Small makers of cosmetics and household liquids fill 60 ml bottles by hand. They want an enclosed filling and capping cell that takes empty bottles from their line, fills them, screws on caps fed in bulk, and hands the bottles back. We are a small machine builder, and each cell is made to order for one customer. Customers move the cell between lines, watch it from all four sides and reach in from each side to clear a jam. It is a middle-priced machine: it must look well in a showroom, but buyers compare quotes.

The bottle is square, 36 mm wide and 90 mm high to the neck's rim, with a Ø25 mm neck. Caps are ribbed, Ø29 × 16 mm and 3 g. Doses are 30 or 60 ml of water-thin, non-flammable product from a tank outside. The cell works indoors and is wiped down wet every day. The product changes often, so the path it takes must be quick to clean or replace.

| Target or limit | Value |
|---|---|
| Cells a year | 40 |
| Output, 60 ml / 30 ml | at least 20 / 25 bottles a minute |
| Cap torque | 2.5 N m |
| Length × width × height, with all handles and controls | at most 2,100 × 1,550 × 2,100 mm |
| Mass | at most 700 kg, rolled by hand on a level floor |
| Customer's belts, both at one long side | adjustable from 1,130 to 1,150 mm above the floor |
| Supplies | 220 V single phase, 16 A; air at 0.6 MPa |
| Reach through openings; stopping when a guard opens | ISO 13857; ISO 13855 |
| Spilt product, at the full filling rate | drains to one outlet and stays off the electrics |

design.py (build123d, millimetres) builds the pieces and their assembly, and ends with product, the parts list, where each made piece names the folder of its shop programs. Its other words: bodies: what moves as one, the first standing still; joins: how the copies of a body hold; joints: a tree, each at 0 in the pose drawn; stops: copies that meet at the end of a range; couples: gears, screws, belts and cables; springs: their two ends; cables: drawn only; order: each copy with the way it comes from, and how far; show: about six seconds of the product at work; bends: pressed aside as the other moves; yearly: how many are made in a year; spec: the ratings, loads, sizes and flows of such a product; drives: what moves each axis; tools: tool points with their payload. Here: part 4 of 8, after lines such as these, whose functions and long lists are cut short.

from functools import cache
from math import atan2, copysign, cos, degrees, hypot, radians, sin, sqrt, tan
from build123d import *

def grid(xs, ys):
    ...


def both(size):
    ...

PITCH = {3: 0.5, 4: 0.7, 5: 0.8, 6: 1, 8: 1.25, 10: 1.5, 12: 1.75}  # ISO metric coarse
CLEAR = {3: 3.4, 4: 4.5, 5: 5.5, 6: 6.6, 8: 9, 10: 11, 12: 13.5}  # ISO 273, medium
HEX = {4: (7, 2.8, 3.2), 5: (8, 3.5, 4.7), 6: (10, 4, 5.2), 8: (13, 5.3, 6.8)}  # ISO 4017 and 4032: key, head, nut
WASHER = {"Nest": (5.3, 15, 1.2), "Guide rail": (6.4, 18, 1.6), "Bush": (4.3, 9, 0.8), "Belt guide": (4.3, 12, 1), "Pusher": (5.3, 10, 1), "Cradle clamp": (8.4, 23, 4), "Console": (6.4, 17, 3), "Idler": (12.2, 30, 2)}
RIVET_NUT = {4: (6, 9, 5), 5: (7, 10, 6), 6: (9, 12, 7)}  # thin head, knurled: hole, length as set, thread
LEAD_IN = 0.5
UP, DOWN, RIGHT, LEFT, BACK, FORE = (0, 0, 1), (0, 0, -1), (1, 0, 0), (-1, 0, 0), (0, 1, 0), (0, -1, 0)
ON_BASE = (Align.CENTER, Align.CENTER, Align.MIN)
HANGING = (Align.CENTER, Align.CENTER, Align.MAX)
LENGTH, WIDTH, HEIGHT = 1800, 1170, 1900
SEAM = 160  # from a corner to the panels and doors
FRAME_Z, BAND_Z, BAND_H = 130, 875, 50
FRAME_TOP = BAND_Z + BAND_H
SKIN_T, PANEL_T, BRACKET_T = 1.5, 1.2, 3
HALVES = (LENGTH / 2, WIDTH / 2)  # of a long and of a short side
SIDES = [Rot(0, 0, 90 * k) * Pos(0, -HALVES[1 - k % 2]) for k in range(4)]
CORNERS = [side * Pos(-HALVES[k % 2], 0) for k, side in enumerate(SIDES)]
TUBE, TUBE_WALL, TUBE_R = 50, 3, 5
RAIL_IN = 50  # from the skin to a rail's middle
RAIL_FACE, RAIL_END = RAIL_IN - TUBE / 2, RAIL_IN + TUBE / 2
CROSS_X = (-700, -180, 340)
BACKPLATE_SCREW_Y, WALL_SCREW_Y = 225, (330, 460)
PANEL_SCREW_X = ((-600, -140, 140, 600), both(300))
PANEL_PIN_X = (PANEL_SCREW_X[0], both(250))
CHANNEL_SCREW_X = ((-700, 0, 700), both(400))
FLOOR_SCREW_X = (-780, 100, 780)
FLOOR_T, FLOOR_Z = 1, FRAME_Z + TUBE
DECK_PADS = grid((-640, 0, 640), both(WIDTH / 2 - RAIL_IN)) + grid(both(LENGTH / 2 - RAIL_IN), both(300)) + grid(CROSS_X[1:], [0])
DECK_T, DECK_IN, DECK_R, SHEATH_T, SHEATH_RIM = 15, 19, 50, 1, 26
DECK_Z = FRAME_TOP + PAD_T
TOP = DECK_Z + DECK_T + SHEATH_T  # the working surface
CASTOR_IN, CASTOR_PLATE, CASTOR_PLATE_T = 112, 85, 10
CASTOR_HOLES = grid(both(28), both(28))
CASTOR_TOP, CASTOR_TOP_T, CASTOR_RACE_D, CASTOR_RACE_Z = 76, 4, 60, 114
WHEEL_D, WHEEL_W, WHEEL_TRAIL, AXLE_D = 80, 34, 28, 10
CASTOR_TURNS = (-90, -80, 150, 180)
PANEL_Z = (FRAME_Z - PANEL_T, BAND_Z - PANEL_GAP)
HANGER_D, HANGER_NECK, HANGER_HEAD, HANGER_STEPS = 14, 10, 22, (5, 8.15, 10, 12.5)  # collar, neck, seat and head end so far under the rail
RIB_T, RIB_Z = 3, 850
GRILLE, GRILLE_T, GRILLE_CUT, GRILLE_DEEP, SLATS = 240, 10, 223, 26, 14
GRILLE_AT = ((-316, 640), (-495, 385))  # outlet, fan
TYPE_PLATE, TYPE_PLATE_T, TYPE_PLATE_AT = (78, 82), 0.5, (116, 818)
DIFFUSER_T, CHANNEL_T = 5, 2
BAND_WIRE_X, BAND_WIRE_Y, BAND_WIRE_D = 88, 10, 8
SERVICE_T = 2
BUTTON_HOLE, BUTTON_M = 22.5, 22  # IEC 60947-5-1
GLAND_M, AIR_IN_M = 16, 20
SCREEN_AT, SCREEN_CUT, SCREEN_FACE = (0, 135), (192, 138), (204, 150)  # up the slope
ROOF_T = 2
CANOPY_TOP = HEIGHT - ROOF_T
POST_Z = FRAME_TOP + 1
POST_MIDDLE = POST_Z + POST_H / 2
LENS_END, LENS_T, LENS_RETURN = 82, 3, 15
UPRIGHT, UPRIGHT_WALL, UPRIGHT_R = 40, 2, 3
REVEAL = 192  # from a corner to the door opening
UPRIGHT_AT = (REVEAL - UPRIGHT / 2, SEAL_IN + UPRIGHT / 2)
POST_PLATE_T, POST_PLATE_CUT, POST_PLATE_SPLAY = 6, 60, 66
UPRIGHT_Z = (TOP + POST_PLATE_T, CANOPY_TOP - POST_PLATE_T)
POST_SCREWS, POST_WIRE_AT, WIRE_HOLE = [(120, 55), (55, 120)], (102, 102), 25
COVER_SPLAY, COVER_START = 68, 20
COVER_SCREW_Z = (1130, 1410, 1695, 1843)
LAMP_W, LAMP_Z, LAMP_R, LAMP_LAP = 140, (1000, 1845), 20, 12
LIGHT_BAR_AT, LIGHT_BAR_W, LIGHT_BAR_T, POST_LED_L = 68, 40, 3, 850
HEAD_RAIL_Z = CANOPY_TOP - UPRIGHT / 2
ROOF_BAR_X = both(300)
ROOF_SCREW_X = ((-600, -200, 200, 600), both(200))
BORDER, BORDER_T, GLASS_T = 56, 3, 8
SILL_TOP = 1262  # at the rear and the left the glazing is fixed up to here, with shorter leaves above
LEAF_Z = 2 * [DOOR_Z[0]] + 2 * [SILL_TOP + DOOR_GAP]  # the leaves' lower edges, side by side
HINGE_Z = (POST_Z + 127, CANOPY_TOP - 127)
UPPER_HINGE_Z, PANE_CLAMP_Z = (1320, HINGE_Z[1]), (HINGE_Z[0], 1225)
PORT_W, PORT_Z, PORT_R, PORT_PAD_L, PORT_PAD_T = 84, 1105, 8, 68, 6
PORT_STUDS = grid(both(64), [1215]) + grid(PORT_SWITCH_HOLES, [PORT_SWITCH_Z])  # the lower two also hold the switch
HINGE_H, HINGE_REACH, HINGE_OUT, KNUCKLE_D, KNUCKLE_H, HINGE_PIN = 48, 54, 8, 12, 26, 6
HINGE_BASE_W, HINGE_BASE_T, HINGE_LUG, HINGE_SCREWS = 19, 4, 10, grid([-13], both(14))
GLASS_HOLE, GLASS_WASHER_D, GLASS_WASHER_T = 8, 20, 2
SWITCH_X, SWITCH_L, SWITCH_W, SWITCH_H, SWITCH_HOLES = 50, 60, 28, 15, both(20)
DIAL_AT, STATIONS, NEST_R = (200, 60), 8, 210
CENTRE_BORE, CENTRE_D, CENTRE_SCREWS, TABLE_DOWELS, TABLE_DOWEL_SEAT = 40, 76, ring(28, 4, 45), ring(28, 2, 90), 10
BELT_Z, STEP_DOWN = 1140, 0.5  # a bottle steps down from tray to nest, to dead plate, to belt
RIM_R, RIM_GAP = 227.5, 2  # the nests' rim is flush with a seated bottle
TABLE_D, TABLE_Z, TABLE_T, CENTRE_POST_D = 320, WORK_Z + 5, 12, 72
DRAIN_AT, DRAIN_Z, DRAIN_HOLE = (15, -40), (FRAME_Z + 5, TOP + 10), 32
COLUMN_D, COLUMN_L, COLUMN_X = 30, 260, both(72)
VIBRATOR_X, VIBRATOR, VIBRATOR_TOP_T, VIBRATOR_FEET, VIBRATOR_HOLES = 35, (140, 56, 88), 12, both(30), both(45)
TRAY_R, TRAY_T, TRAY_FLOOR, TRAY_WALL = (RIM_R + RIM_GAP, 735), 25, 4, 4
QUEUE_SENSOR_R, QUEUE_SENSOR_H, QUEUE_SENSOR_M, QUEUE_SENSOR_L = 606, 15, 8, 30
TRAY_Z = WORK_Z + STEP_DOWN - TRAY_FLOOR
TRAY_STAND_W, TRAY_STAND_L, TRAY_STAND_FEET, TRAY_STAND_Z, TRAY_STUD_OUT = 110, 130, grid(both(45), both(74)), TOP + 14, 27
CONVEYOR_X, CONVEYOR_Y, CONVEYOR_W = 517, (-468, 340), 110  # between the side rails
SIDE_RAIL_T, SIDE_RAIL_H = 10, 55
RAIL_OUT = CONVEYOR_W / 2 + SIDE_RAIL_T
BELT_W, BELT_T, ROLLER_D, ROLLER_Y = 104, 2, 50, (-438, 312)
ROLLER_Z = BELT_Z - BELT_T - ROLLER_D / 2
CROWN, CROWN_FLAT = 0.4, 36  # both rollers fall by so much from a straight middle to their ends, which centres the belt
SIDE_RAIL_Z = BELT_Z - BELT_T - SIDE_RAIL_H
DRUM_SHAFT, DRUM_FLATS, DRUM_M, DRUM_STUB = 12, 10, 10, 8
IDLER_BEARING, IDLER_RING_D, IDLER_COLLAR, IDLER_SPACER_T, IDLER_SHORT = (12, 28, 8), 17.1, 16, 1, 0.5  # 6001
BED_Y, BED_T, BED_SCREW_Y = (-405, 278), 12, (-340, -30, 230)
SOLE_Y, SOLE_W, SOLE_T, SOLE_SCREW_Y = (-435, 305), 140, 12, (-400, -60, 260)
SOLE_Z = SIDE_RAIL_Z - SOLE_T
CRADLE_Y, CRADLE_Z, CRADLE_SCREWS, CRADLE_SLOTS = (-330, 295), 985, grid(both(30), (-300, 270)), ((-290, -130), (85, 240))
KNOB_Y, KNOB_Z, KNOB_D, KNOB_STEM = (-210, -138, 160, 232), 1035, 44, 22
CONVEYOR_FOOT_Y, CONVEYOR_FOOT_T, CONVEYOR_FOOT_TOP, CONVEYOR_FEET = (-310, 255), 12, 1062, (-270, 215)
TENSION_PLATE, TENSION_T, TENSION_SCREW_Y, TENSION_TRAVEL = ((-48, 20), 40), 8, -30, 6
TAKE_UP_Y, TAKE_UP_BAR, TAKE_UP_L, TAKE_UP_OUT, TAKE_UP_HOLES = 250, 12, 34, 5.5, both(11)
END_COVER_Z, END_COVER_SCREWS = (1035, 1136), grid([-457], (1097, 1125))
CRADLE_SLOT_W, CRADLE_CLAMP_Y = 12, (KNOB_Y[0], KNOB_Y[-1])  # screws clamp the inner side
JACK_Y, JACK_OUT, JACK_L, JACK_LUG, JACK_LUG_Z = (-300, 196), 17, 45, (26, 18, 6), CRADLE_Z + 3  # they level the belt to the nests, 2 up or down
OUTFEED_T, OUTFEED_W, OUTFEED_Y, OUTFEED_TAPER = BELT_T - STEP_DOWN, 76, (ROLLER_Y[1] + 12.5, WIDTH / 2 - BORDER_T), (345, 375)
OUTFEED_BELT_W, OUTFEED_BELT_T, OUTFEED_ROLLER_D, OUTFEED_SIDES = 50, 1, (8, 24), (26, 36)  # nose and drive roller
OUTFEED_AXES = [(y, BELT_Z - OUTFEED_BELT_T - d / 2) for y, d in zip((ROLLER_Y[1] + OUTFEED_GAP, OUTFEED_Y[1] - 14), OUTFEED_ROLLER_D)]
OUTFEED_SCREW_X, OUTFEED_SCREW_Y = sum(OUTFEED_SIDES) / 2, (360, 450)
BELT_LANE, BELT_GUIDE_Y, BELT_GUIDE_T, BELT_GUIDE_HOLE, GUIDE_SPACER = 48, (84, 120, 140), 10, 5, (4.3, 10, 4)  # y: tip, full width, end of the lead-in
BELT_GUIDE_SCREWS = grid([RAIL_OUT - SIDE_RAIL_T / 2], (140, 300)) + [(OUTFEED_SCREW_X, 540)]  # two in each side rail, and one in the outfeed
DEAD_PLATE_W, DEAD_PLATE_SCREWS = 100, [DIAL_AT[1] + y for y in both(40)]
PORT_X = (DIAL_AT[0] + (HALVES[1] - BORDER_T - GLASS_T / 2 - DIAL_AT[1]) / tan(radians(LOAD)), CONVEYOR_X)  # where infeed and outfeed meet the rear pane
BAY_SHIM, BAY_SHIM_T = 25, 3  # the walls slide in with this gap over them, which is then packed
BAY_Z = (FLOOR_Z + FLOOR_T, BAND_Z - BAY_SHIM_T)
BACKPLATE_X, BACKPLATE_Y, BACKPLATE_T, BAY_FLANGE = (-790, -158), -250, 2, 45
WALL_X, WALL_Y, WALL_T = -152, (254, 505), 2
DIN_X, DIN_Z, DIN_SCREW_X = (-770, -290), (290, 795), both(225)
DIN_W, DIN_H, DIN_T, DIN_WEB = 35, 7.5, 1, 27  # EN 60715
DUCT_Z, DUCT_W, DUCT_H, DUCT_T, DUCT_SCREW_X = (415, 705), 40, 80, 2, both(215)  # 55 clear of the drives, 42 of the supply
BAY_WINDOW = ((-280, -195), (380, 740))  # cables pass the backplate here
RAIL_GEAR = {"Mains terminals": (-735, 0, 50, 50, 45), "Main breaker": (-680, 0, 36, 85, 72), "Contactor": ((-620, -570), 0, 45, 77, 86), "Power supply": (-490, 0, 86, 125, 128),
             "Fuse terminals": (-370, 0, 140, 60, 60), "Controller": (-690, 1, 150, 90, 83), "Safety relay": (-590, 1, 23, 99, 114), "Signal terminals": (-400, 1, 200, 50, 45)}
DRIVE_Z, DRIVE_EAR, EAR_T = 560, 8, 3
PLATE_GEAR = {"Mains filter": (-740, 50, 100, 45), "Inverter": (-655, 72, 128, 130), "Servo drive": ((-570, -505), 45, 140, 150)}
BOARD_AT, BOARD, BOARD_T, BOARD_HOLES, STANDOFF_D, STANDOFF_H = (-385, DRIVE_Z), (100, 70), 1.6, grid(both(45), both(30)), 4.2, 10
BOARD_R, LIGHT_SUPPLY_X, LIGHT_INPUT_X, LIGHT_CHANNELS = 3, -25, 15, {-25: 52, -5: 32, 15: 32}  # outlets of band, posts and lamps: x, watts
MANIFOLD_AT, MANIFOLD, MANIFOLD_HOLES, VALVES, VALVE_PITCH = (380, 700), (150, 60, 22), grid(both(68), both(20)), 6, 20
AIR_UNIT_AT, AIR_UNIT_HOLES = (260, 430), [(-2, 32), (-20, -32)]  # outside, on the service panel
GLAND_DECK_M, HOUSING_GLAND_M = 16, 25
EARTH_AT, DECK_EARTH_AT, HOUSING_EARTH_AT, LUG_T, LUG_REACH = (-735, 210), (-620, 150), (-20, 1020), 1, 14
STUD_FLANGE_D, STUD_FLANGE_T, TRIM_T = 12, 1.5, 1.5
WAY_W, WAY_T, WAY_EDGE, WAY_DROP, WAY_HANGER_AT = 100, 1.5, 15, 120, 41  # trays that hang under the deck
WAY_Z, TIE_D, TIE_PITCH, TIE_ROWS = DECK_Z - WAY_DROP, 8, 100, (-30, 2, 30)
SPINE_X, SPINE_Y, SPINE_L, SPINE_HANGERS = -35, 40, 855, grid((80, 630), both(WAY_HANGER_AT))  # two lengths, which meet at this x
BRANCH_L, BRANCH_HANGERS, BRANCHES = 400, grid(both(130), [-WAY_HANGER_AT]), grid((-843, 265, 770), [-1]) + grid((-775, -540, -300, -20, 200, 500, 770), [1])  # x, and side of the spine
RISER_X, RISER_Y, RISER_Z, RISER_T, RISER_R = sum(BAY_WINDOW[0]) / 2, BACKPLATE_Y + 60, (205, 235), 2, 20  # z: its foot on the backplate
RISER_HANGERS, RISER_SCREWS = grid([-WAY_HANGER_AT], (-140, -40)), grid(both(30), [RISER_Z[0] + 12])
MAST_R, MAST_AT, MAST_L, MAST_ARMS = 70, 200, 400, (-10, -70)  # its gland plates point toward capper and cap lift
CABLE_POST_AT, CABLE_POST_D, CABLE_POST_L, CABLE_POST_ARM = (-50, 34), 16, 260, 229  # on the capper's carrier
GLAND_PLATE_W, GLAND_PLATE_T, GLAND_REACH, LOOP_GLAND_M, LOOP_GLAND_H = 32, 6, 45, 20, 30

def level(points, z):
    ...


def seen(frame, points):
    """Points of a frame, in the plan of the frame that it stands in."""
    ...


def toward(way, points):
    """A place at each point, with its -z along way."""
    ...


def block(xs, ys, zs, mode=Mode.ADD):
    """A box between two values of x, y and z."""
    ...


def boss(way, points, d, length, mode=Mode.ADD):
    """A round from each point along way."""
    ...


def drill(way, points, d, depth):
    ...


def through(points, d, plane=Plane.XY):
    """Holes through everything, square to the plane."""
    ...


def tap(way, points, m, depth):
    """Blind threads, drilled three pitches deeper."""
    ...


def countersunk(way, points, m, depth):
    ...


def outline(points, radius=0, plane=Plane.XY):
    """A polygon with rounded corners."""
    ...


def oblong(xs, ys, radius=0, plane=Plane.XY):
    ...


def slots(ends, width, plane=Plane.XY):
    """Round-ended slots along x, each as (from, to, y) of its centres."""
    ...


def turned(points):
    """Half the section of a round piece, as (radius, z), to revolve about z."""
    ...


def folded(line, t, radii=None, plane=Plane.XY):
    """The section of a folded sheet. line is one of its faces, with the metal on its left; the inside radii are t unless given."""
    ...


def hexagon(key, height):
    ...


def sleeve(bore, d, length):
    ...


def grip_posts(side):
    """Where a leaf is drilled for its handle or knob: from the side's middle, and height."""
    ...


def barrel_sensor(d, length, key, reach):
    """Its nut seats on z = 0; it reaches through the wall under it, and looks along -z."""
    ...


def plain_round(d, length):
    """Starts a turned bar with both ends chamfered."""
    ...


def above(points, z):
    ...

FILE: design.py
@cache
def make_queue_sensor():
    return barrel_sensor(QUEUE_SENSOR_M, QUEUE_SENSOR_L, 13, TRAY_WALL)


@cache
def make_tray_stand():
    """Clamped between nuts on four studs, which level the tray to the nests, 3 up or down."""
    h, w, foot = TRAY_Z - VIBRATOR[2] - TRAY_STAND_Z, TRAY_STAND_W / 2, TRAY_STAND_FEET[-1][1] + 12
    line = [(-foot, 0), (BRACKET_T - w, 0), (BRACKET_T - w, h - BRACKET_T), (w - BRACKET_T, h - BRACKET_T), (w - BRACKET_T, 0), (foot, 0)]
    with BuildPart() as stand:
        extrude(folded(line, BRACKET_T, plane=Plane.YZ), amount=TRAY_STAND_L / 2, both=True)
        through([(x, 0) for x in VIBRATOR_FEET] + TRAY_STAND_FEET, CLEAR[6])
    return stand.part


# ================================================================ Outfeed conveyor


@cache
def make_side_rail():
    """x runs along the belt, y up from the rail's lower edge."""
    axle = ROLLER_Z - SIDE_RAIL_Z
    with BuildPart() as rail:
        extrude(oblong(CONVEYOR_Y, (0, SIDE_RAIL_H), 3), amount=SIDE_RAIL_T)
        extrude(slots([(ROLLER_Y[1] - TENSION_TRAVEL, ROLLER_Y[1] + TENSION_TRAVEL, axle)], 10), amount=SIDE_RAIL_T, mode=Mode.SUBTRACT)
        with BuildSketch():
            with Locations((ROLLER_Y[0], axle)):
                Circle(DRUM_SHAFT / 2 + 0.25)
                Rectangle(2 * DRUM_SHAFT, DRUM_FLATS + 0.4, mode=Mode.INTERSECT)
        extrude(amount=SIDE_RAIL_T, mode=Mode.SUBTRACT)
        through([(ROLLER_Y[1] + TENSION_SCREW_Y, axle)], 5)
        through([(TAKE_UP_Y, axle + z) for z in TAKE_UP_HOLES], 4)
        through(grid(BED_SCREW_Y, [SIDE_RAIL_H - BED_T / 2]), CLEAR[5])
        through(above(END_COVER_SCREWS, SIDE_RAIL_Z), 4)
        tap(BACK, [(y, 0, SIDE_RAIL_T / 2) for y in SOLE_SCREW_Y], 5, 15)
        tap(FORE, [(y, SIDE_RAIL_H, SIDE_RAIL_T / 2) for y in DEAD_PLATE_SCREWS + [y for _, y in BELT_GUIDE_SCREWS[:2]]], 4, 10)
    return rail.part


@cache
def make_dead_plate():
    """Bridges from the nests' rim to the belt, at the ejector."""
    xs = (DIAL_AT[0] + RIM_R + RIM_GAP - CONVEYOR_X, -BELT_W / 2 - 1.5)
    with BuildPart() as plate:
        extrude(oblong(xs, [DIAL_AT[1] + y for y in both(DEAD_PLATE_W / 2)], 3), amount=BELT_T + STEP_DOWN)
        through(grid([SIDE_RAIL_T / 2 - RAIL_OUT], DEAD_PLATE_SCREWS), CLEAR[4])
    return plate.part


@cache
def make_belt_bed():
    with BuildPart() as bed:
        extrude(oblong(both(CONVEYOR_W / 2), BED_Y, 2), amount=BED_T)
        for way, x in zip((RIGHT, LEFT), both(CONVEYOR_W / 2)):
            tap(way, [(x, y, BED_T / 2) for y in BED_SCREW_Y], 5, 17)
    return bed.part


@cache
def make_belt():
    with BuildPart() as belt:
        extrude(slots([(*ROLLER_Y, 0)], ROLLER_D + 2 * BELT_T, Plane.YZ), amount=BELT_W / 2, both=True)
        extrude(slots([(*ROLLER_Y, 0)], ROLLER_D, Plane.YZ), amount=BELT_W, both=True, mode=Mode.SUBTRACT)
    return belt.part


@cache
def make_drum_stator():
    """Flats on its shaft take the torque into the side rails; the lead leaves by the hollow end."""
    with BuildPart() as stator:
        with BuildSketch():
            Circle(DRUM_SHAFT / 2)
            Rectangle(DRUM_FLATS + 0.1, DRUM_SHAFT, mode=Mode.INTERSECT)
        extrude(amount=RAIL_OUT - 1, both=True)
        Cylinder(DRUM_M / 2, 2 * (RAIL_OUT + DRUM_STUB))
        Cylinder(8, CONVEYOR_W)
        Cylinder(ROLLER_D / 2 - 5, BELT_W - 20.2)
        drill(UP, [(0, 0, -RAIL_OUT - DRUM_STUB)], 6.2, 30)
    return stator.part


@cache
def make_drum_nut():
    return back_nut(DRUM_M, 16)


def crowned_roller(bore):
    """Starts a roller; bore is the section of one end's inside, as (radius, z)."""
    rim, half = ROLLER_D / 2, BELT_W / 2
    end = [*bore, (rim - CROWN - LEAD_IN, -half), (rim - CROWN, LEAD_IN - half), (rim, -CROWN_FLAT / 2)]
    revolve(turned(end + [(r, -z) for r, z in end[::-1]]), Axis.Z)


@cache
def make_drum_shell():
    with BuildPart() as shell:
        crowned_roller([(8.04, -BELT_W / 2)])
        Cylinder(ROLLER_D / 2 - 3, BELT_W - 20, mode=Mode.SUBTRACT)
    return shell.part


@cache
def make_idler():
    _, d, w = IDLER_BEARING
    seat, half = d / 2 - 0.01, BELT_W / 2  # N7: the outer rings turn under load
    with BuildPart() as idler:
        crowned_roller([(d / 2 - 2, w - half), (seat, w - half), (seat, LEAD_IN - half), (seat + LEAD_IN, -half)])
    return idler.part


@cache
def make_idler_shaft():
    """Ends short of the side rails: each screw draws shoulder, inner ring, spacer and a wide washer against its rail."""
    seat, half, shoulder = IDLER_BEARING[0] / 2, CONVEYOR_W / 2 - IDLER_SHORT, BELT_W / 2 - IDLER_BEARING[2]
    end = [(0, -half), (seat - 0.3, -half), (seat, 0.3 - half), (seat, -shoulder), (IDLER_COLLAR / 2, -shoulder)]
    with BuildPart() as shaft:
        revolve(turned(end + [(r, -z) for r, z in end[::-1]]), Axis.Z)
        tap(UP, [(0, 0, -half)], 6, 14)
        tap(DOWN, [(0, 0, half)], 6, 14)
    return shaft.part


@cache
def make_idler_inner_ring():
    return sleeve(IDLER_BEARING[0], IDLER_RING_D, IDLER_BEARING[2])


@cache
def make_idler_outer_ring():
    return sleeve(IDLER_RING_D + 0.1, *IDLER_BEARING[1:])


@cache
def make_idler_spacer():
    return sleeve(IDLER_BEARING[0] + 0.2, IDLER_COLLAR, IDLER_SPACER_T)


@cache
def make_tension_plate():
    with BuildPart() as plate:
        extrude(oblong(TENSION_PLATE[0], both(TENSION_PLATE[1] / 2), 4), amount=TENSION_T)
        Hole(CLEAR[6] / 2)
        extrude(slots([(TENSION_SCREW_Y - TENSION_TRAVEL, TENSION_SCREW_Y + TENSION_TRAVEL, 0)], 6), amount=TENSION_T, mode=Mode.SUBTRACT)
    return plate.part


@cache
def make_take_up_block():
    """Lies on a side rail. Its screw pushes the tension plate along x, 1 a turn: 250 N a side tension the belt, and the difference tracks it."""
    with BuildPart() as nut:
        Box(TAKE_UP_BAR, TAKE_UP_L, TAKE_UP_BAR, align=ON_BASE)
        through(grid([0], TAKE_UP_HOLES), CLEAR[4])
        through([(0, TAKE_UP_OUT)], 6, Plane.YZ)
    return nut.part


@cache
def make_conveyor_sole():
    with BuildPart() as sole:
        extrude(oblong(both(SOLE_W / 2), SOLE_Y, 4), amount=SOLE_T)
        countersunk(UP, level(grid(both((CONVEYOR_W + SIDE_RAIL_T) / 2), SOLE_SCREW_Y), 0), 5, SOLE_T)
        through(CRADLE_SCREWS, 6)
    return sole.part


@cache
def make_conveyor_cradle():
    """Its top is z = 0."""
    half, low = RAIL_OUT, CRADLE_Z - SOLE_Z
    with BuildPart() as cradle:
        extrude(folded([(half, low), (half, 0), (-half, 0), (-half, low)], BRACKET_T, plane=Plane.XZ.offset(-CRADLE_Y[0])), amount=CRADLE_Y[1] - CRADLE_Y[0], dir=BACK)
        extrude(slots([(*ends, KNOB_Z - SOLE_Z) for ends in CRADLE_SLOTS], CRADLE_SLOT_W, Plane.YZ), amount=half, both=True, mode=Mode.SUBTRACT)
        through(CRADLE_SCREWS, CLEAR[6])
    return cradle.part


@cache
def make_jack_lug():
    """Welded to the outside of the cradle. Its screw stands on the deck, and is turned from above with the conveyor in place."""
    long, wide, t = JACK_LUG
    with BuildPart() as lug:
        with BuildSketch() as sketch:
            Rectangle(long, wide, align=(Align.MIN, Align.CENTER))
            fillet(sketch.vertices().group_by(Axis.X)[-1], 6)
        extrude(amount=t)
        through([(JACK_OUT, 0)], 6)
    return lug.part


@cache
def make_conveyor_foot():
    with BuildPart() as foot:
        extrude(oblong(CONVEYOR_FOOT_Y, (0, CONVEYOR_FOOT_TOP - TOP), 4), amount=CONVEYOR_FOOT_T)
        extrude(oblong((CRADLE_SLOTS[0][1] + 25, CRADLE_SLOTS[1][0] - 25), (36, CONVEYOR_FOOT_TOP - TOP - 20), 10), amount=CONVEYOR_FOOT_T, mode=Mode.SUBTRACT)
        through(grid(KNOB_Y, [KNOB_Z - TOP]), 8)
        tap(BACK, [(y, 0, CONVEYOR_FOOT_T / 2) for y in CONVEYOR_FEET], 6, 16)
    return foot.part


@cache
def make_star_knob():
    with BuildPart() as knob:
        with BuildSketch(Plane.XY.offset(KNOB_STEM)):
            Circle(KNOB_D / 2)
            with PolarLocations(KNOB_D / 2 + 5, 6):
                Circle(9, mode=Mode.SUBTRACT)
        extrude(amount=14)
        Cylinder(9, KNOB_STEM, align=ON_BASE)
        Cylinder(4, 15, align=HANGING)
    return knob.part


@cache
def make_end_cover():
    half, front, back = RAIL_OUT + SKIN_T, CONVEYOR_Y[0] - 4, ROLLER_Y[0] - 10
    with BuildPart() as cover:
        extrude(folded([(-half, back), (-half, front), (half, front), (half, back)], SKIN_T), amount=END_COVER_Z[1] - END_COVER_Z[0])
        through(above(END_COVER_SCREWS, END_COVER_Z[0]), CLEAR[4], Plane.YZ)
    return cover.part


@cache
def make_belt_guide():
    """One lies on each side of the lane, from the ejector to the rear port."""
    (tip, wide, lane), edge, end = BELT_GUIDE_Y, OUTFEED_W / 2, OUTFEED_Y[1]
    corners = [(edge, tip), (edge + 8, tip), (RAIL_OUT + 3, wide), (RAIL_OUT + 3, OUTFEED_TAPER[0]), (edge, OUTFEED_TAPER[1]), (edge, end), (BELT_LANE / 2, end), (BELT_LANE / 2, lane)]
    with BuildPart() as guide:
        with BuildSketch():
            add(outline(corners, 3))
            with Locations(BELT_GUIDE_SCREWS[-1]):
                SlotCenterToCenter(2 * TENSION_TRAVEL, BELT_GUIDE_HOLE, rotation=90, mode=Mode.SUBTRACT)
        extrude(amount=BELT_GUIDE_T / 2, both=True)
        through(BELT_GUIDE_SCREWS[:2], BELT_GUIDE_HOLE)
    return guide.part


@cache
def make_guide_spacer():
    return sleeve(*GUIDE_SPACER)


OUTFEED_TAPS = grid(both(OUTFEED_SCREW_X), (*OUTFEED_SCREW_Y, BELT_GUIDE_SCREWS[-1][1]))


@cache
def make_outfeed_plate():
    """Carries the outfeed, and fills the nip between the two belts; its slots let it follow the idler."""
    (start, end), inner, edge, window = OUTFEED_Y, BELT_W / 2 + 1.5, OUTFEED_W / 2, OUTFEED_SIDES[0]
    side = [(inner, start), (inner, BELT_GUIDE_Y[1]), (RAIL_OUT + 3, BELT_GUIDE_Y[1]), (RAIL_OUT + 3, OUTFEED_TAPER[0]), (edge, OUTFEED_TAPER[1]), (edge, end),
            (window, end), (window, OUTFEED_AXES[0][0] - OUTFEED_ROLLER_D[0] / 2 - OUTFEED_BELT_T)]
    with BuildPart() as plate:
        with BuildSketch():
            add(outline(side + [(-x, y) for x, y in side[::-1]], 1.5))
            with Locations(*[(hand * x, y) for hand in both(1) for x, y in BELT_GUIDE_SCREWS[:2]]):
                SlotCenterToCenter(2 * TENSION_TRAVEL, CLEAR[4], rotation=90, mode=Mode.SUBTRACT)
        extrude(amount=OUTFEED_T)
        through(OUTFEED_TAPS, CLEAR[4])
    return plate.part


@cache
def make_outfeed_frame():
    """Sides, slider bed, nose axle and motor of the short conveyor that takes the bottles on to the port; y and z as in the machine."""
    ((nose, _), (tail, _)), (inner, outer), top, low = OUTFEED_AXES, OUTFEED_SIDES, BELT_Z - BELT_T, PORT_Z + PORT_PAD_T
    side = [(nose - 6, top), (nose - 6, top - 5), (nose + 5, top - 11), (tail - 30, low), (OUTFEED_Y[1], low), (OUTFEED_Y[1], top)]
    with BuildPart() as frame:
        for x in (-outer, inner):
            extrude(outline(side, plane=Plane.YZ.offset(x)), amount=outer - inner)
        block(both(inner), (nose + 8, tail - 16), (top - 4, top))
        block(both(OUTFEED_BELT_W / 2), (nose + 8, tail - 16), (top, BELT_Z - OUTFEED_BELT_T))
        for (y, z), d in zip(OUTFEED_AXES, OUTFEED_ROLLER_D):
            boss(RIGHT, [(-inner, y, z)], d - 4, 2 * inner)
        drill(DOWN, level(OUTFEED_TAPS, top), 4, 10)
    return frame.part


def outfeed_roller(d):
    with BuildPart() as roller:
        Cylinder(d / 2, 2 * OUTFEED_SIDES[0] - 0.4)
        Hole(d / 2 - 1.95)
    return roller.part


@cache
def make_outfeed_nose():
    return outfeed_roller(OUTFEED_ROLLER_D[0])


@cache
def make_outfeed_drum():
    return outfeed_roller(OUTFEED_ROLLER_D[1])


def round_outfeed(t):
    """The outline that runs round both rollers at a distance."""
    (nose, tail), (small, large) = map(Vector, OUTFEED_AXES), (d / 2 + t for d in OUTFEED_ROLLER_D)
    under = 270 - 2 * degrees(atan2(large - small, tail.X - nose.X))
    with BuildSketch(Plane.YZ) as sketch:
        with BuildLine():
            near, far = CenterArc(nose, small, 90, under - 90), CenterArc(tail, large, under, 450 - under)
            Line(near @ 1, far @ 0)
            Line(far @ 1, near @ 0)
        make_face()
    return sketch.sketch


@cache
def make_outfeed_belt():
    with BuildPart() as belt:
        extrude(round_outfeed(OUTFEED_BELT_T), amount=OUTFEED_BELT_W / 2, both=True)
        extrude(round_outfeed(0), amount=OUTFEED_BELT_W, both=True, mode=Mode.SUBTRACT)
    return belt.part


# ================================================================ Electrical bay and air


def bay_section(t, plane):
    """A wall that stands on the floor pan and is packed to the cross members, with its face at 0 and a flange at each end."""
    h = BAY_Z[1] - BAY_Z[0]
    return folded([(BAY_FLANGE, h), (0, h), (0, 0), (BAY_FLANGE, 0)], t, plane=plane)


def each(value):
    return value if isinstance(value, tuple) else (value,)


def drive_screws(name):
    xs, _, h, _ = PLATE_GEAR[name]
    return grid(each(xs), [DRIVE_Z + z for z in both(h / 2 + DRIVE_EAR)])


@cache
def make_backplate():
    middle = sum(DIN_X) / 2
    nuts = grid([middle + x for x in DIN_SCREW_X], DIN_Z) + grid([middle + x for x in DUCT_SCREW_X], DUCT_Z) + [point for name in PLATE_GEAR for point in drive_screws(name)]
    nuts += seen(Pos(RISER_X, 0), RISER_SCREWS)
    with BuildPart() as plate:
        extrude(bay_section(BACKPLATE_T, Plane.YZ.offset(BACKPLATE_X[0])), amount=BACKPLATE_X[1] - BACKPLATE_X[0], dir=RIGHT)
        through([(x, y - BACKPLATE_Y) for x, y in BACKPLATE_SCREWS], CLEAR[5])
        through(above(nuts, BAY_Z[0]), RIVET_NUT[4][0], Plane.XZ)
        through(above([EARTH_AT], BAY_Z[0]), RIVET_NUT[5][0], Plane.XZ)
        through(above(seen(Pos(BOARD_AT), BOARD_HOLES), BAY_Z[0]), STANDOFF_D, Plane.XZ)
        extrude(oblong(BAY_WINDOW[0], [z - BAY_Z[0] for z in BAY_WINDOW[1]], 20, Plane.XZ), amount=-BACKPLATE_T, mode=Mode.SUBTRACT)
    return plate.part


def bay_wall():
    """Starts a wall along y whose flanges point to +x."""
    extrude(bay_section(WALL_T, Plane.XZ.offset(-WALL_Y[0])), amount=WALL_Y[1] - WALL_Y[0], dir=BACK)
    through([(WALL_X - CROSS_X[1], y) for y in WALL_SCREW_Y], CLEAR[5])


@cache
def make_bay_divider():
    with BuildPart() as wall:
        bay_wall()
    return wall.part


@cache
def make_air_plate():
    """Stands upside down, so that it is folded like the divider."""
    with BuildPart() as wall:
        bay_wall()
        through([(y, BAY_Z[1] - z) for y, z in seen(Pos(MANIFOLD_AT), MANIFOLD_HOLES)], RIVET_NUT[4][0], Plane.YZ)
    return wall.part


@cache
def make_bay_shim():
    with BuildPart() as shim:
        extrude(oblong(both(BAY_SHIM / 2), both(BAY_SHIM / 2), 2), amount=BAY_SHIM_T)
        extrude(slots([(0, BAY_SHIM, 0)], CLEAR[5]), amount=BAY_SHIM_T, mode=Mode.SUBTRACT)
    return shim.part


@cache
def make_din_rail():
    a, b, c = DIN_W / 2, DIN_WEB / 2, DIN_WEB / 2 - DIN_T
    side = [(b, 0), (b, DIN_H - DIN_T), (a, DIN_H - DIN_T), (a, DIN_H), (c, DIN_H), (c, DIN_T)]
    with BuildPart() as rail:
        extrude(outline(side + [(-y, z) for y, z in side[::-1]], plane=Plane.YZ), amount=(DIN_X[1] - DIN_X[0]) / 2, both=True)
        through(grid(DIN_SCREW_X, [0]), CLEAR[4])
    return rail.part


@cache
def make_cable_duct():
    """Slotted, with a slot every 20 mm in both sides."""
    half = (DIN_X[1] - DIN_X[0]) / 2
    with BuildPart() as duct:
        block(both(half), both(DUCT_W / 2), (0, DUCT_H))
        block(both(half), both(DUCT_W / 2 - DUCT_T), (DUCT_T, DUCT_H), Mode.SUBTRACT)
        with Locations((0, 0, 10)):
            with GridLocations(20, 0, 23, 1):
                Box(14, DUCT_W, DUCT_H, align=ON_BASE, mode=Mode.SUBTRACT)
        through(grid(DUCT_SCREW_X, [0]), CLEAR[4])
    return duct.part


def rail_device(name, step=14):
    """Switchgear that clips on a 35 mm rail: the backplate is z = 0, and its terminals lie on the steps at top and bottom."""
    _, _, w, h, deep = RAIL_GEAR[name]
    with BuildPart() as device:
        block(both(w / 2), both(h / 2), (3, deep - step))
        block(both(w / 2), both(h / 2 - step), (3, deep))
        block(both(w), both(DIN_W / 2), (DIN_H - DIN_T, DIN_H), Mode.SUBTRACT)
        block(both(w), both(DIN_W / 2 - 0.7), (0, DIN_H), Mode.SUBTRACT)
        with Locations(*[(0, y, deep - step) for y in both(h / 2 - step / 2)]):
            with GridLocations(12, 0, int(w / 12), 1):
                Cylinder(2.5, 5, align=HANGING, mode=Mode.SUBTRACT)
    return device.part


@cache
def make_mains_terminals():
    return rail_device("Mains terminals")


@cache
def make_main_breaker():
    return rail_device("Main breaker", 20)


@cache
def make_contactor():
    return rail_device("Contactor")


@cache
def make_power_supply():
    return rail_device("Power supply")


@cache
def make_fuse_terminals():
    return rail_device("Fuse terminals")


@cache
def make_controller():
    return rail_device("Controller")


@cache
def make_safety_relay():
    return rail_device("Safety relay", 20)


@cache
def make_signal_terminals():
    return rail_device("Signal terminals")


def plate_device(name):
    """A finned case with a mounting ear at each end."""
    _, w, h, deep = PLATE_GEAR[name]
    with BuildPart() as device:
        block(both(w / 2), both(h / 2), (0, deep))
        block(both(w / 2), both(h / 2 + 2 * DRIVE_EAR), (0, EAR_T))
        through(grid([0], both(h / 2 + DRIVE_EAR)), CLEAR[4])
        if deep > h / 2:
            with Locations((0, 0, 5)):
                with GridLocations(8, 0, int(w / 8) - 1, 1):
                    Box(5, h, 16, align=ON_BASE, mode=Mode.SUBTRACT)
            block(both(w / 2 - 8), (h / 2 - 30, h / 2 - 12), (deep - 1, deep), Mode.SUBTRACT)  # display
    return device.part


@cache
def make_mains_filter():
    return plate_device("Mains filter")


@cache
def make_inverter():
    return plate_device("Inverter")


@cache
def make_servo_drive():
    return plate_device("Servo drive")


@cache
def make_light_board():
    with BuildPart() as board:
        extrude(oblong(both(BOARD[0] / 2), both(BOARD[1] / 2), BOARD_R), amount=BOARD_T)
        through(BOARD_HOLES, 3.2)
    return board.part


@cache
def make_board_standoff():
    """Self-clinching, from the backplate's far face."""
    return sleeve(3, STANDOFF_D, BACKPLATE_T + STANDOFF_H)


@cache
def make_earth_lug():
    with BuildPart() as lug:
        Cylinder(5.5, LUG_T, align=ON_BASE)
        block((0, LUG_REACH), both(2.5), (0, LUG_T))
        block((7, LUG_REACH), both(2.5), (0, 5))
        Hole(5.3 / 2)
    return lug.part


@cache
def make_earth_stud():
    """z = 0 is the top of its flange."""
    with BuildPart() as stud:
        Cylinder(2.5, 12, align=ON_BASE)
        Cylinder(STUD_FLANGE_D / 2, STUD_FLANGE_T, align=HANGING)
    return stud.part


@cache
def make_edge_trim():
    """Lines the backplate's window."""
    xs, zs = BAY_WINDOW
    with BuildPart() as trim:
        for grow, z, amount, mode in ((6, 0, TRIM_T, Mode.ADD), (-0.2, 0, -BACKPLATE_T - 2, Mode.ADD), (-0.2 - TRIM_T, TRIM_T, -10, Mode.SUBTRACT)):
            extrude(oblong((xs[0] - grow, xs[1] + grow), (zs[0] - grow, zs[1] + grow), 20 + grow, Plane.XY.offset(z)), amount=amount, mode=mode)
    return trim.part


@cache
def make_valve_manifold():
    with BuildPart() as manifold:
        block(both(MANIFOLD[0] / 2), both(MANIFOLD[1] / 2), (0, MANIFOLD[2]))
        with GridLocations(VALVE_PITCH, 0, VALVES, 1):
            block(both(9), (-50, 28), (MANIFOLD[2], MANIFOLD[2] + 34))
            boss(BACK, [(0, 28, MANIFOLD[2] + z) for z in (9, 25)], 10, 8)
        through(MANIFOLD_HOLES, CLEAR[4])
    return manifold.part


@cache
def make_air_unit():
    """Filter regulator with gauge, and the dump valve beside it, on their bracket; the ports lie along x."""
    with BuildPart() as unit:
        block(both(28), both(42), (0, EAR_T))
        block(both(52), both(20), (3, 50))
        boss(FORE, [(26, 0, 28)], 38, 100)
        boss(BACK, [(26, 0, 30)], 30, 62)
        boss(UP, [(26, 0, 50)], 40, 16)
        block((-46, -14), (20, 64), (16, 48))
        boss(RIGHT, [(-62, 0, 28)], 14, 124)
        through(AIR_UNIT_HOLES, CLEAR[4])
    return unit.part


@cache
def make_touch_screen():
    """The panel's face is z = 0."""
    with BuildPart() as screen:
        extrude(oblong(both(SCREEN_FACE[0] / 2), both(SCREEN_FACE[1] / 2), 5), amount=5)
        block(both(77), both(43), (4.5, 5), Mode.SUBTRACT)
        extrude(oblong(both(SCREEN_CUT[0] / 2 - 0.3), both(SCREEN_CUT[1] / 2 - 0.3), 3), amount=-32)
        for side in both(1):
            x = side * (SCREEN_CUT[0] / 2 - 0.3)
            for y in both(40):
                extrude(outline([(x, -PANEL_T), (x + side * 0.9, -PANEL_T), (x, -PANEL_T - 5)], plane=Plane.XZ.offset(y)), amount=6, both=True)
    return screen.part


def operator(d, h):
    """Starts a 22 mm control: a bezel on the panel's face and a threaded stem behind it."""
    Cylinder(d / 2, h, align=ON_BASE)
    Cylinder(BUTTON_M / 2, 14, align=HANGING)


@cache
def make_stop_button():
    with BuildPart() as button:
        operator(30, 14)
        boss(UP, [(0, 0, 14)], 40, 14)
        fillet(button.edges().sort_by(Axis.Z)[-1], 6)
    return button.part


@cache
def make_reset_button():
    with BuildPart() as button:
        operator(30, 8)
        Cylinder(11, 11, align=ON_BASE)
    return button.part


@cache
def make_isolator_knob():
    with BuildPart() as knob:
        operator(56, 10)
        extrude(slots([(-18, 18, 0)], 14), amount=30)
    return knob.part


def contact_body(size, deep):
    with BuildPart() as body:
        extrude(oblong(both(size / 2), both(size / 2), 3), amount=-deep)
        drill(DOWN, [(0, 0, 0)], BUTTON_M, 15)
    return body.part


@cache
def make_contact_block():
    return contact_body(32, 45)


@cache
def make_isolator():
    return contact_body(48, 60)


def bulkhead(m, key, h, bore, thread=8):
    with BuildPart() as fitting:
        hexagon(key, 4)
        Cylinder(key / 2, h, align=ON_BASE)
        Cylinder(m / 2, thread, align=HANGING)
        Hole(bore / 2)
    return fitting.part


def back_nut(m, key):
    with BuildPart() as nut:
        with BuildSketch():
            RegularPolygon(key / 2, 6, major_radius=False)
        extrude(amount=-5)
        Hole(m / 2)
    return nut.part


@cache
def make_mains_gland():
    return bulkhead(GLAND_M, 20, 24, 10)


@cache
def make_gland_nut():
    return back_nut(GLAND_M, 22)


@cache
def make_deck_gland():
    return bulkhead(GLAND_DECK_M, 20, 24, 10)


def cable_bush(hole, length):
    """Pushed into a hole; its collar stands on z = 0."""
    with BuildPart() as bush:
        Cylinder(hole / 2, length, align=HANGING)
        Cylinder(hole / 2 + 1.5, 1.5, align=ON_BASE)
        Hole(hole / 2 - 1.5)
    return bush.part


@cache
def make_deck_bush():
    return cable_bush(WIRE_HOLE, POST_PLATE_T + SHEATH_T + DECK_T + 2)


@cache
def make_channel_bush():
    return cable_bush(BAND_WIRE_D, CHANNEL_T + 1)


@cache
def make_bore_bush():
    return cable_bush(CENTRE_BORE, TABLE_T)


@cache
def make_drain_bush():
    return cable_bush(DRAIN_HOLE, FLOOR_T + 4)


@cache
def make_air_inlet():
    """A push-in port for Ø8 tube on each side."""
    return bulkhead(AIR_IN_M, 24, 16, 11.5)


@cache
def make_inlet_nut():
    return back_nut(AIR_IN_M, 26)


@cache
def make_housing_gland():
    return bulkhead(HOUSING_GLAND_M, 28, 26, 20)


# ================================================================ Cable ways


def tie_holes(start, end):
    """Rows of holes for cable ties, as (along, across)."""
    count = int((end - start) / TIE_PITCH)
    return grid([(start + end) / 2 + TIE_PITCH * (k - (count - 1) / 2) for k in range(count)], TIE_ROWS)


def cable_tray(xs, hangers):
    """Along x, under z = 0. Its edges are folded down, so that the lines tied on it leave over a round."""
    half = WAY_W / 2
    with BuildPart() as tray:
        extrude(folded([(half, -WAY_EDGE), (half, 0), (-half, 0), (-half, -WAY_EDGE)], WAY_T, plane=Plane.YZ.offset(xs[0])), amount=xs[1] - xs[0], dir=RIGHT)
        through(tie_holes(*xs), TIE_D)
        through(hangers, CLEAR[5])
    return tray.part


@cache
def make_cable_spine():
    return cable_tray((1, SPINE_L), SPINE_HANGERS)


@cache
def make_cable_branch():
    return cable_tray(both(BRANCH_L / 2), BRANCH_HANGERS)


@cache
def make_cable_riser():
    """Leads from behind the backplate's window up to the spine; y and z as in the machine."""
    (low, step), back = RISER_Z, BACKPLATE_Y + BACKPLATE_T
    line = [(SPINE_Y - WAY_W / 2 - 1, WAY_Z), (RISER_Y, WAY_Z), (RISER_Y, step), (back, step), (back, low)]
    with BuildPart() as riser:
        extrude(folded(line, RISER_T, [RISER_R, RISER_T, RISER_T], Plane.YZ), amount=WAY_W / 2, both=True)
        through([(x, z) for z, x in tie_holes(BAY_WINDOW[1][0], WAY_Z)], TIE_D, Plane.XZ)
        through([(x, y) for y, x in tie_holes(RISER_Y, line[0][0])], TIE_D, Plane.XY.offset(WAY_Z))
        through(RISER_HANGERS, CLEAR[5], Plane.XY.offset(WAY_Z))
        through(RISER_SCREWS, 5, Plane.XZ)
    return riser.part

@cache
def make_way_hanger():
    """Stands on z = 0, with its stud up."""
    with BuildPart() as hanger:
        hexagon(10, WAY_DROP)
        boss(UP, [(0, 0, WAY_DROP)], 5, 10)
        drill(UP, [(0, 0, 0)], 5, 12)
    return hanger.part


@cache
def make_cable_mast():
    with BuildPart() as mast:
        plain_round(COLUMN_D, MAST_L)
        tap(DOWN, [(0, 0, MAST_L)], 6, 16)
    return mast.part


@cache
def make_cable_post():
    with BuildPart() as post:
        plain_round(CABLE_POST_D, CABLE_POST_L)
        tap(UP, [(0, 0, 0)], 6, 16)
        tap(DOWN, [(0, 0, CABLE_POST_L)], 6, 21)
    return post.part


@cache
def make_gland_plate():
    """One stands at each end of a moving bow, so that no socket feels it."""
    with BuildPart() as plate:
        extrude(oblong((-GLAND_PLATE_W / 2, GLAND_REACH + GLAND_PLATE_W / 2), both(GLAND_PLATE_W / 2), 14), amount=GLAND_PLATE_T)
        Hole(CLEAR[6] / 2)
        through([(GLAND_REACH, 0)], LOOP_GLAND_M)
    return plate.part


@cache
def make_loop_gland():
    return bulkhead(LOOP_GLAND_M, 24, LOOP_GLAND_H, 13, GLAND_PLATE_T)


# ================================================================ The pieces, and where each copy stands

# Screws on the dial, the slides and the vibrating feeders, and all set and jack screws, go in with medium-strength threadlocker.
# All that stands on the deck is bedded on food-grade sealant, and its threads are sealed.
PIECES, PLACES, COPIES, BODIES, NUT_SEATS = {}, {}, {}, {"frame": []}, {m: [] for m in RIVET_NUT}
STAINLESS, FREE_STAINLESS, ALUMINIUM, SHEET_ALUMINIUM = "stainless steel 304", "stainless steel 303", "aluminium 6061-T6", "aluminium 5052-H32"
ACETAL, GALVANISED = "acetal (POM)", "galvanised steel DX51D"
BRUSHED, ANODISED, WHITE, BLACK = "stainless steel", "aluminium", "white plastic", "black plastic"


def every(name):
    return COPIES[name]


def more(use, name, places, body="frame"):
    """Copies of a listed piece that serve one use; joins and order call them by it."""
    places, before = places if isinstance(places, list) else [places], PLACES.get(name, [])
    PLACES[name], COPIES[use] = before + places, [f"{name}-{len(before) + k + 1}" for k in range(len(places))]
    for copy, owner in zip(COPIES[use], body if isinstance(body, list) else [body] * len(places)):
        BODIES.setdefault(owner, []).append(copy)


def enter(name, places, body, words):
    PIECES[name] = words
    more(name, name, places, body)


def made(name, material, finish, places, body="frame", **words):
    enter(name, places, body, {"folder": name.lower().replace(" ", "_"), "material": material, "finish": finish, **words})


def bought(name, sold_as, finish, grams, places, body="frame", **words):
    enter(name, places, body, {"bought": sold_as, "finish": finish, "grams": grams, **words})


def standard(name, sold_as, places, body="frame"):
    enter(name, places, body, {"bought": sold_as, "finish": BRUSHED, "material": STAINLESS})


def with_washers(name, screw, seats, body="frame"):
    """Screws whose heads would sink into plastic, or span a wide hole."""
    bore, d, t = WASHER[name]
    bought(f"{name} washer", f"captive washer {bore} x {d} x {t}", BRUSHED, round((d * d - bore * bore) * t * 6.2e-3, 1), seats, body, material=STAINLESS)
    standard(f"{name} screw", screw, within(seats, [Pos(0, 0, t)]), body)


def rivet_nuts(m, seats, grips, walls):
    """Nuts set in thin walls, a grip under their screws' seats; grips and walls are shared out evenly among them."""
    for k, seat in enumerate(seats):
        grip, wall = (values[k * len(values) // len(seats)] for values in (grips, walls))
        NUT_SEATS[m].append((seat * Pos(0, 0, -grip), wall))


def in_rivet_nuts(name, screw, seats, grips, walls):
    standard(name, screw, seats)
    rivet_nuts(int(screw.split(" M")[1].split("x")[0]), seats, grips, walls)


def spring_pins(name, d, length, places, body="frame"):
    bought(name, f"coiled spring pin ISO 8750 {d} x {length}", BRUSHED, round(d * d * length * 4.6e-3, 1), places, body, material="stainless spring steel 301")


def of_side(name, k):
    """The copy of a long or short piece on side k."""
    return f"{('Long', 'Short')[k % 2]} {name}-{k % 4 // 2 + 1}"


def along_sides(name, xs):
    """The copy that carries each of a row of screws round the four sides."""
    return [of_side(name, k) for k in range(4) for _ in xs[k % 2]]


def within(frames, places):
    """Each of the places in each of the frames."""
    return [frame * place for frame in (frames if isinstance(frames, list) else [frames]) for place in places]


def threads(way, points, m, depth, male=False, pitch=None):
    return [{"male": male, "d": m, "pitch": pitch or PITCH[m], "from": list(p), "to": list(Vector(p) + Vector(way) * depth)} for p in points]


# ---------------------------------------------------------------- Frame

LONG_SIDES, SHORT_SIDES = SIDES[::2], SIDES[1::2]
FLOOR_SCREWS = seen(SIDES[0], grid(FLOOR_SCREW_X, [RAIL_IN])) + seen(SIDES[2], grid(FLOOR_SCREW_X, [RAIL_IN]))
BACKPLATE_SCREWS = grid(CROSS_X[:2], [-BACKPLATE_SCREW_Y])
BAY_SCREWS = BACKPLATE_SCREWS + [(CROSS_X[1], side * y) for side in both(1) for y in WALL_SCREW_Y]  # backplate, divider, air plate
CASTORS = within(CORNERS, [Pos(CASTOR_IN, CASTOR_IN)])
FORKS = [Pos(castor.position) * Rot(0, 0, turn) for castor, turn in zip(CASTORS, CASTOR_TURNS)]
CASTOR = "swivel castor Ø80 with total brake, 250 kg"

made("Leg", STAINLESS, BRUSHED, within(CORNERS, [Pos(RAIL_IN, RAIL_IN, FRAME_Z)]))
made("Long bottom rail", STAINLESS, BRUSHED, within(LONG_SIDES, [Pos(0, RAIL_IN, FRAME_Z + TUBE / 2)]))
made("Short bottom rail", STAINLESS, BRUSHED, within(SHORT_SIDES, [Pos(0, RAIL_IN, FRAME_Z + TUBE / 2)]))
made("Long top rail", STAINLESS, BRUSHED, within(LONG_SIDES, [Pos(0, RAIL_IN, FRAME_TOP - TUBE / 2)]))
made("Short top rail", STAINLESS, BRUSHED, within(SHORT_SIDES, [Pos(0, RAIL_IN, FRAME_TOP - TUBE / 2)]))
made("Cross member", STAINLESS, BRUSHED, [Pos(x, 0, z) * Rot(0, 0, 90) * Rot(turn, 0, 0) for z, turn in ((FRAME_Z + TUBE / 2, 0), (FRAME_TOP - TUBE / 2, 180)) for x in CROSS_X])
CROSS_LOW, CROSS_HIGH = every("Cross member")[:len(CROSS_X)], every("Cross member")[len(CROSS_X):]
made("Castor plate", STAINLESS, BRUSHED, within(CASTORS, [Pos(0, 0, FRAME_Z)]))
made("Deck pad", STAINLESS, BRUSHED, [Pos(x, y, FRAME_TOP) * Rot(0, 0, 0 if abs(y) == HALVES[1] - RAIL_IN else 90) for x, y in DECK_PADS])
made("Corner rib", STAINLESS, BRUSHED, within(CORNERS, [Pos(0, 0, RIB_Z)]))
made("Corner cover", STAINLESS, BRUSHED, within(CORNERS, [Pos(0, 0, PANEL_Z[0])]))
bought("Castor top", CASTOR, "zinc steel", 250, within(CASTORS, [Pos(0, 0, FRAME_Z)]), material="mild steel S235")
bought("Castor fork", CASTOR, "zinc steel", 350, FORKS, [f"swivel {k + 1}" for k in range(4)], material="mild steel S235")
bought("Castor wheel", CASTOR, BLACK, 170, within(FORKS, [Pos(WHEEL_TRAIL, 0, WHEEL_D / 2) * Rot(90, 0, 0)]), [f"wheel {k + 1}" for k in range(4)], material="PA6")
standard("Castor screw", "ISO4762 M8x12", within(CASTORS, toward(UP, level(CASTOR_HOLES, FRAME_Z - CASTOR_TOP_T))))
made("Floor pan", STAINLESS, BRUSHED, Pos(0, 0, FLOOR_Z))
in_rivet_nuts("Floor screw", "ISO7380 M5x12", toward(DOWN, level(FLOOR_SCREWS, FLOOR_Z + FLOOR_T)), [FLOOR_T], every("Long bottom rail"))
made("Deck", SHEET_ALUMINIUM, ANODISED, Pos(0, 0, DECK_Z))
standard("Deck screw", "ISO10642 M10x25", toward(DOWN, level(DECK_PADS, DECK_Z + DECK_T)))
made("Deck sheath", STAINLESS, BRUSHED, Pos(0, 0, TOP) * Rot(180, 0, 0))

# ---------------------------------------------------------------- Cabinet

INWARD = Plane(origin=(0, 0, 0), x_dir=LEFT, z_dir=BACK).location  # z into the cabinet, y up
OUTWARD = Plane.XZ.location  # z out of the cabinet, y up
TURNED_OVER = Plane(origin=(0, 0, 0), x_dir=BACK, z_dir=DOWN).location  # swaps the two sides of a corner
GRILLES = [SIDES[0] * OUTWARD * Pos(at) for at in GRILLE_AT]
FILTER = "louvred filter grille 240 x 240 for a 223 cut-out, with mat; the lower one with a fan 24 V 18 W"
BAND_MIDDLE = BAND_Z + BAND_H / 2
OPAL_BLUE = "#b4b4ff plastic"
PANELS = {"Front panel": SIDES[0], "Right panel": SIDES[1], "Rear panel": SIDES[2], "Left panel": SIDES[3], "Service panel": SIDES[2]}
PANEL_FEET = [(side, x, SERVICE_T if k == 2 and x > 0 else PANEL_T) for k, side in enumerate(SIDES) for x in PANEL_SCREW_X[k % 2]]

for name, side in PANELS.items():
    made(name, STAINLESS, BRUSHED, side * INWARD)
made("Panel hanger", FREE_STAINLESS, BRUSHED, [side * Pos(x, RAIL_IN, BAND_Z) for k, side in enumerate(SIDES) for x in PANEL_PIN_X[k % 2]])
in_rivet_nuts("Panel pin", "ISO4762 M6x25", within(PLACES["Panel hanger"], toward(UP, [(0, 0, -HANGER_STEPS[-1])])), [HANGER_STEPS[-1]], along_sides("top rail", PANEL_PIN_X))
in_rivet_nuts("Panel screw", "ISO4762 M6x14", [side * at for side, x, t in PANEL_FEET for at in toward(UP, [(x, RAIL_IN, FRAME_Z - t)])],
              [t for *_, t in PANEL_FEET], along_sides("bottom rail", PANEL_SCREW_X))
made("Type plate", "acrylic", WHITE, CORNERS[1] * OUTWARD * Pos(TYPE_PLATE_AT))
bought("Grille", FILTER, "#d8dadd plastic", 420, GRILLES, material="ABS V0")
bought("Filter mat", FILTER, "#3c3c40 plastic", 20, within(GRILLES, [Pos(0, 0, 2 - GRILLE_DEEP)]), material="foam")
bought("Fan", FILTER, BLACK, 750, GRILLES[1] * Pos(0, 0, -GRILLE_DEEP), material="PBT-GF30 V0")
made("Long channel", "aluminium 6063-T6", ANODISED, within(LONG_SIDES, [Pos(0, RAIL_FACE, BAND_MIDDLE)]))
made("Short channel", "aluminium 6063-T6", ANODISED, within(SHORT_SIDES, [Pos(0, RAIL_FACE, BAND_MIDDLE)]))
in_rivet_nuts("Channel screw", "ISO7380 M5x12", [side * at for k, side in enumerate(SIDES) for at in toward(BACK, [(x, RAIL_FACE - CHANNEL_T, BAND_MIDDLE) for x in CHANNEL_SCREW_X[k % 2]])],
              [CHANNEL_T], along_sides("top rail", CHANNEL_SCREW_X))
bought("Long band strip", "LED tape 24 V 16 W, blue-violet", "#7d6cff plastic", 45, within(LONG_SIDES, [Pos(0, RAIL_FACE - CHANNEL_T, BAND_MIDDLE + 12) * OUTWARD]))
bought("Short band strip", "LED tape 24 V 10 W, blue-violet", "#7d6cff plastic", 28, within(SHORT_SIDES, [Pos(0, RAIL_FACE - CHANNEL_T, BAND_MIDDLE + 12) * OUTWARD]))
made("Band diffuser", "acrylic", OPAL_BLUE, [corner * Pos(0, 0, BAND_MIDDLE) * (TURNED_OVER if k % 2 else Pos()) for k, corner in enumerate(CORNERS)])

# ---------------------------------------------------------------- Posts and roof

CHEEKS = within(CORNERS, [Pos(0, 0, POST_MIDDLE), Pos(0, 0, POST_MIDDLE) * TURNED_OVER])
CHEEK_SIDES = [(k - over) % 4 for k in range(4) for over in (0, 1)]
CHEEK_NAMES = ["Post cheek" if LEAF_Z[side] < SILL_TOP else f"{('Left', 'Right')[k % 2]} sill cheek" for k, side in enumerate(CHEEK_SIDES)]
CHEEK_COPIES = [f"{name}-{CHEEK_NAMES[:k + 1].count(name)}" for k, name in enumerate(CHEEK_NAMES)]
SILL_CHEEKS = [k for k, name in enumerate(CHEEK_NAMES) if name != "Post cheek"]


def on_cheek(k, heights, x=SEAM, y=-HINGE_OUT):
    return [CHEEKS[k] * Pos(x, y, POST_MIDDLE - z if k % 2 else z - POST_MIDDLE) for z in heights]


HINGE_PINS = [at for k in range(len(CHEEKS)) for at in on_cheek(k, UPPER_HINGE_Z if k in SILL_CHEEKS else HINGE_Z)]
PANE_CLAMPS = [at for k in SILL_CHEEKS for at in on_cheek(k, PANE_CLAMP_Z)]
LIGHT_BARS = within(CORNERS, [Pos(LIGHT_BAR_AT, LIGHT_BAR_AT) * Rot(0, 0, 45)])
ROOF_SCREWS = [point for k, side in enumerate(SIDES) for point in seen(side, grid(ROOF_SCREW_X[k % 2], [UPRIGHT_AT[1]]))]
POST_FOOT_SCREWS = [point for corner in CORNERS for point in seen(corner, POST_SCREWS)]
POST_WIRES = [seen(corner, [POST_WIRE_AT])[0] for corner in CORNERS]

made("Post plate", STAINLESS, BRUSHED, [corner * Pos(0, 0, z) for z in (TOP, UPRIGHT_Z[1]) for corner in CORNERS])
made("Upright", STAINLESS, BRUSHED, within(CORNERS, [Pos(*UPRIGHT_AT, UPRIGHT_Z[0]), Pos(*UPRIGHT_AT[::-1], UPRIGHT_Z[0]) * Rot(0, 0, 90)]))
made("Light bar", STAINLESS, BRUSHED, within(LIGHT_BARS, [Pos(0, 0, UPRIGHT_Z[0])]))
made("Long head rail", STAINLESS, BRUSHED, within(LONG_SIDES, [Pos(0, UPRIGHT_AT[1], HEAD_RAIL_Z)]))
made("Short head rail", STAINLESS, BRUSHED, within(SHORT_SIDES, [Pos(0, UPRIGHT_AT[1], HEAD_RAIL_Z)]))
made("Roof bar", STAINLESS, BRUSHED, [Pos(x, 0, HEAD_RAIL_Z) for x in ROOF_BAR_X])
for name in dict.fromkeys(CHEEK_NAMES):
    made(name, STAINLESS, BRUSHED, [at for at, other in zip(CHEEKS, CHEEK_NAMES) if other == name])
made("Hinge block", STAINLESS, BRUSHED, within(HINGE_PINS + PANE_CLAMPS, [Pos(HINGE_SCREWS[0][0], HINGE_OUT + SKIN_T) * Plane.YZ.location]))
standard("Post screw", "ISO4762 M8x20", toward(DOWN, level(POST_FOOT_SCREWS, UPRIGHT_Z[0])))
bought("Post strip", "LED tape 24 V 8 W, blue-violet", "#7d6cff plastic", 24, within(LIGHT_BARS, [Pos(-LIGHT_BAR_T / 2, 0, POST_MIDDLE) * Rot(0, -90, 0)]))
bought("Lamp strip", "LED tape 24 V 8 W, white", WHITE, 24, within(LIGHT_BARS, [Pos(LIGHT_BAR_T / 2, 0, POST_MIDDLE) * Rot(0, 90, 0)]))
made("Post lens", "acrylic", "#d9dbff plastic", within(CORNERS, [Pos(0, 0, POST_Z)]))
made("Post cover", STAINLESS, BRUSHED, within(CORNERS, [Pos(0, 0, TOP + 1)]))
made("Lamp diffuser", "acrylic", WHITE, within(CORNERS, [Rot(0, 0, 45) * Pos((REVEAL + SKIN_T + COVER_SPLAY) / sqrt(2) - SKIN_T - LENS_T, 0, LAMP_Z[0]) * Plane.YZ.location]))
in_rivet_nuts("Cover screw", "ISO7380 M4x12", within(CORNERS, toward(LEFT, [(REVEAL + SKIN_T, UPRIGHT_AT[1], z) for z in COVER_SCREW_Z]) + toward(FORE, [(UPRIGHT_AT[1], REVEAL + SKIN_T, z) for z in COVER_SCREW_Z])),
              [SKIN_T], every("Upright"))
made("Roof", SHEET_ALUMINIUM, "#e6e4de paint", Pos(0, 0, CANOPY_TOP))
in_rivet_nuts("Roof screw", "ISO7380 M4x12", toward(DOWN, level(ROOF_SCREWS, HEIGHT)), [ROOF_T], along_sides("head rail", ROOF_SCREW_X))

# ---------------------------------------------------------------- Doors

LEAVES = [(k, hand) for k in range(4) for hand in (-1, 1)]  # side, and the end of it that carries the hinges
DOORS = [f"{('front', 'right', 'rear', 'left')[k]} door {'A' if hand < 0 else 'B'}" for k, hand in LEAVES]
HINGE_DOORS = [DOORS[(2 * corner - cheek) % 8] for corner in range(4) for cheek in (0, 1) for _ in HINGE_Z]
HANDLE_POSTS = [SIDES[k] * Pos(hand * x, 0, z) for k, hand in LEAVES for x, z in grip_posts(k)]
HANDLE_DOORS = [door for door, (k, _) in zip(DOORS, LEAVES) for _ in grip_posts(k)]
PORTS = [SIDES[2] * Pos(-x, 0) for x in PORT_X]
COVER_POSTS, SWITCH_POSTS = (within(PORTS, [Pos(x, 0, z) for x, z in studs]) for studs in (PORT_STUDS[:2], PORT_STUDS[2:]))
PORT_POSTS, PORT_COVER_IN = COVER_POSTS + SWITCH_POSTS, BORDER_T - GLASS_WASHER_T - HEX[5][2]
GLASS_POSTS, GLASS_OWNERS = HANDLE_POSTS + PORT_POSTS, HANDLE_DOORS + ["frame"] * len(PORT_POSTS)
LEAF_WORDS = ("Long", "Short", "Long upper", "Short upper")
SWITCHES = [SIDES[k] * Pos(hand * SWITCH_X, UPRIGHT_AT[1], CANOPY_TOP - UPRIGHT) for k, hand in LEAVES]
HINGE = "stainless clamp hinge for glass doors, with stop, 25 kg a pair"
SEAL = "self-adhesive hollow EPDM sponge strip 12 x 7, 20 N/m"
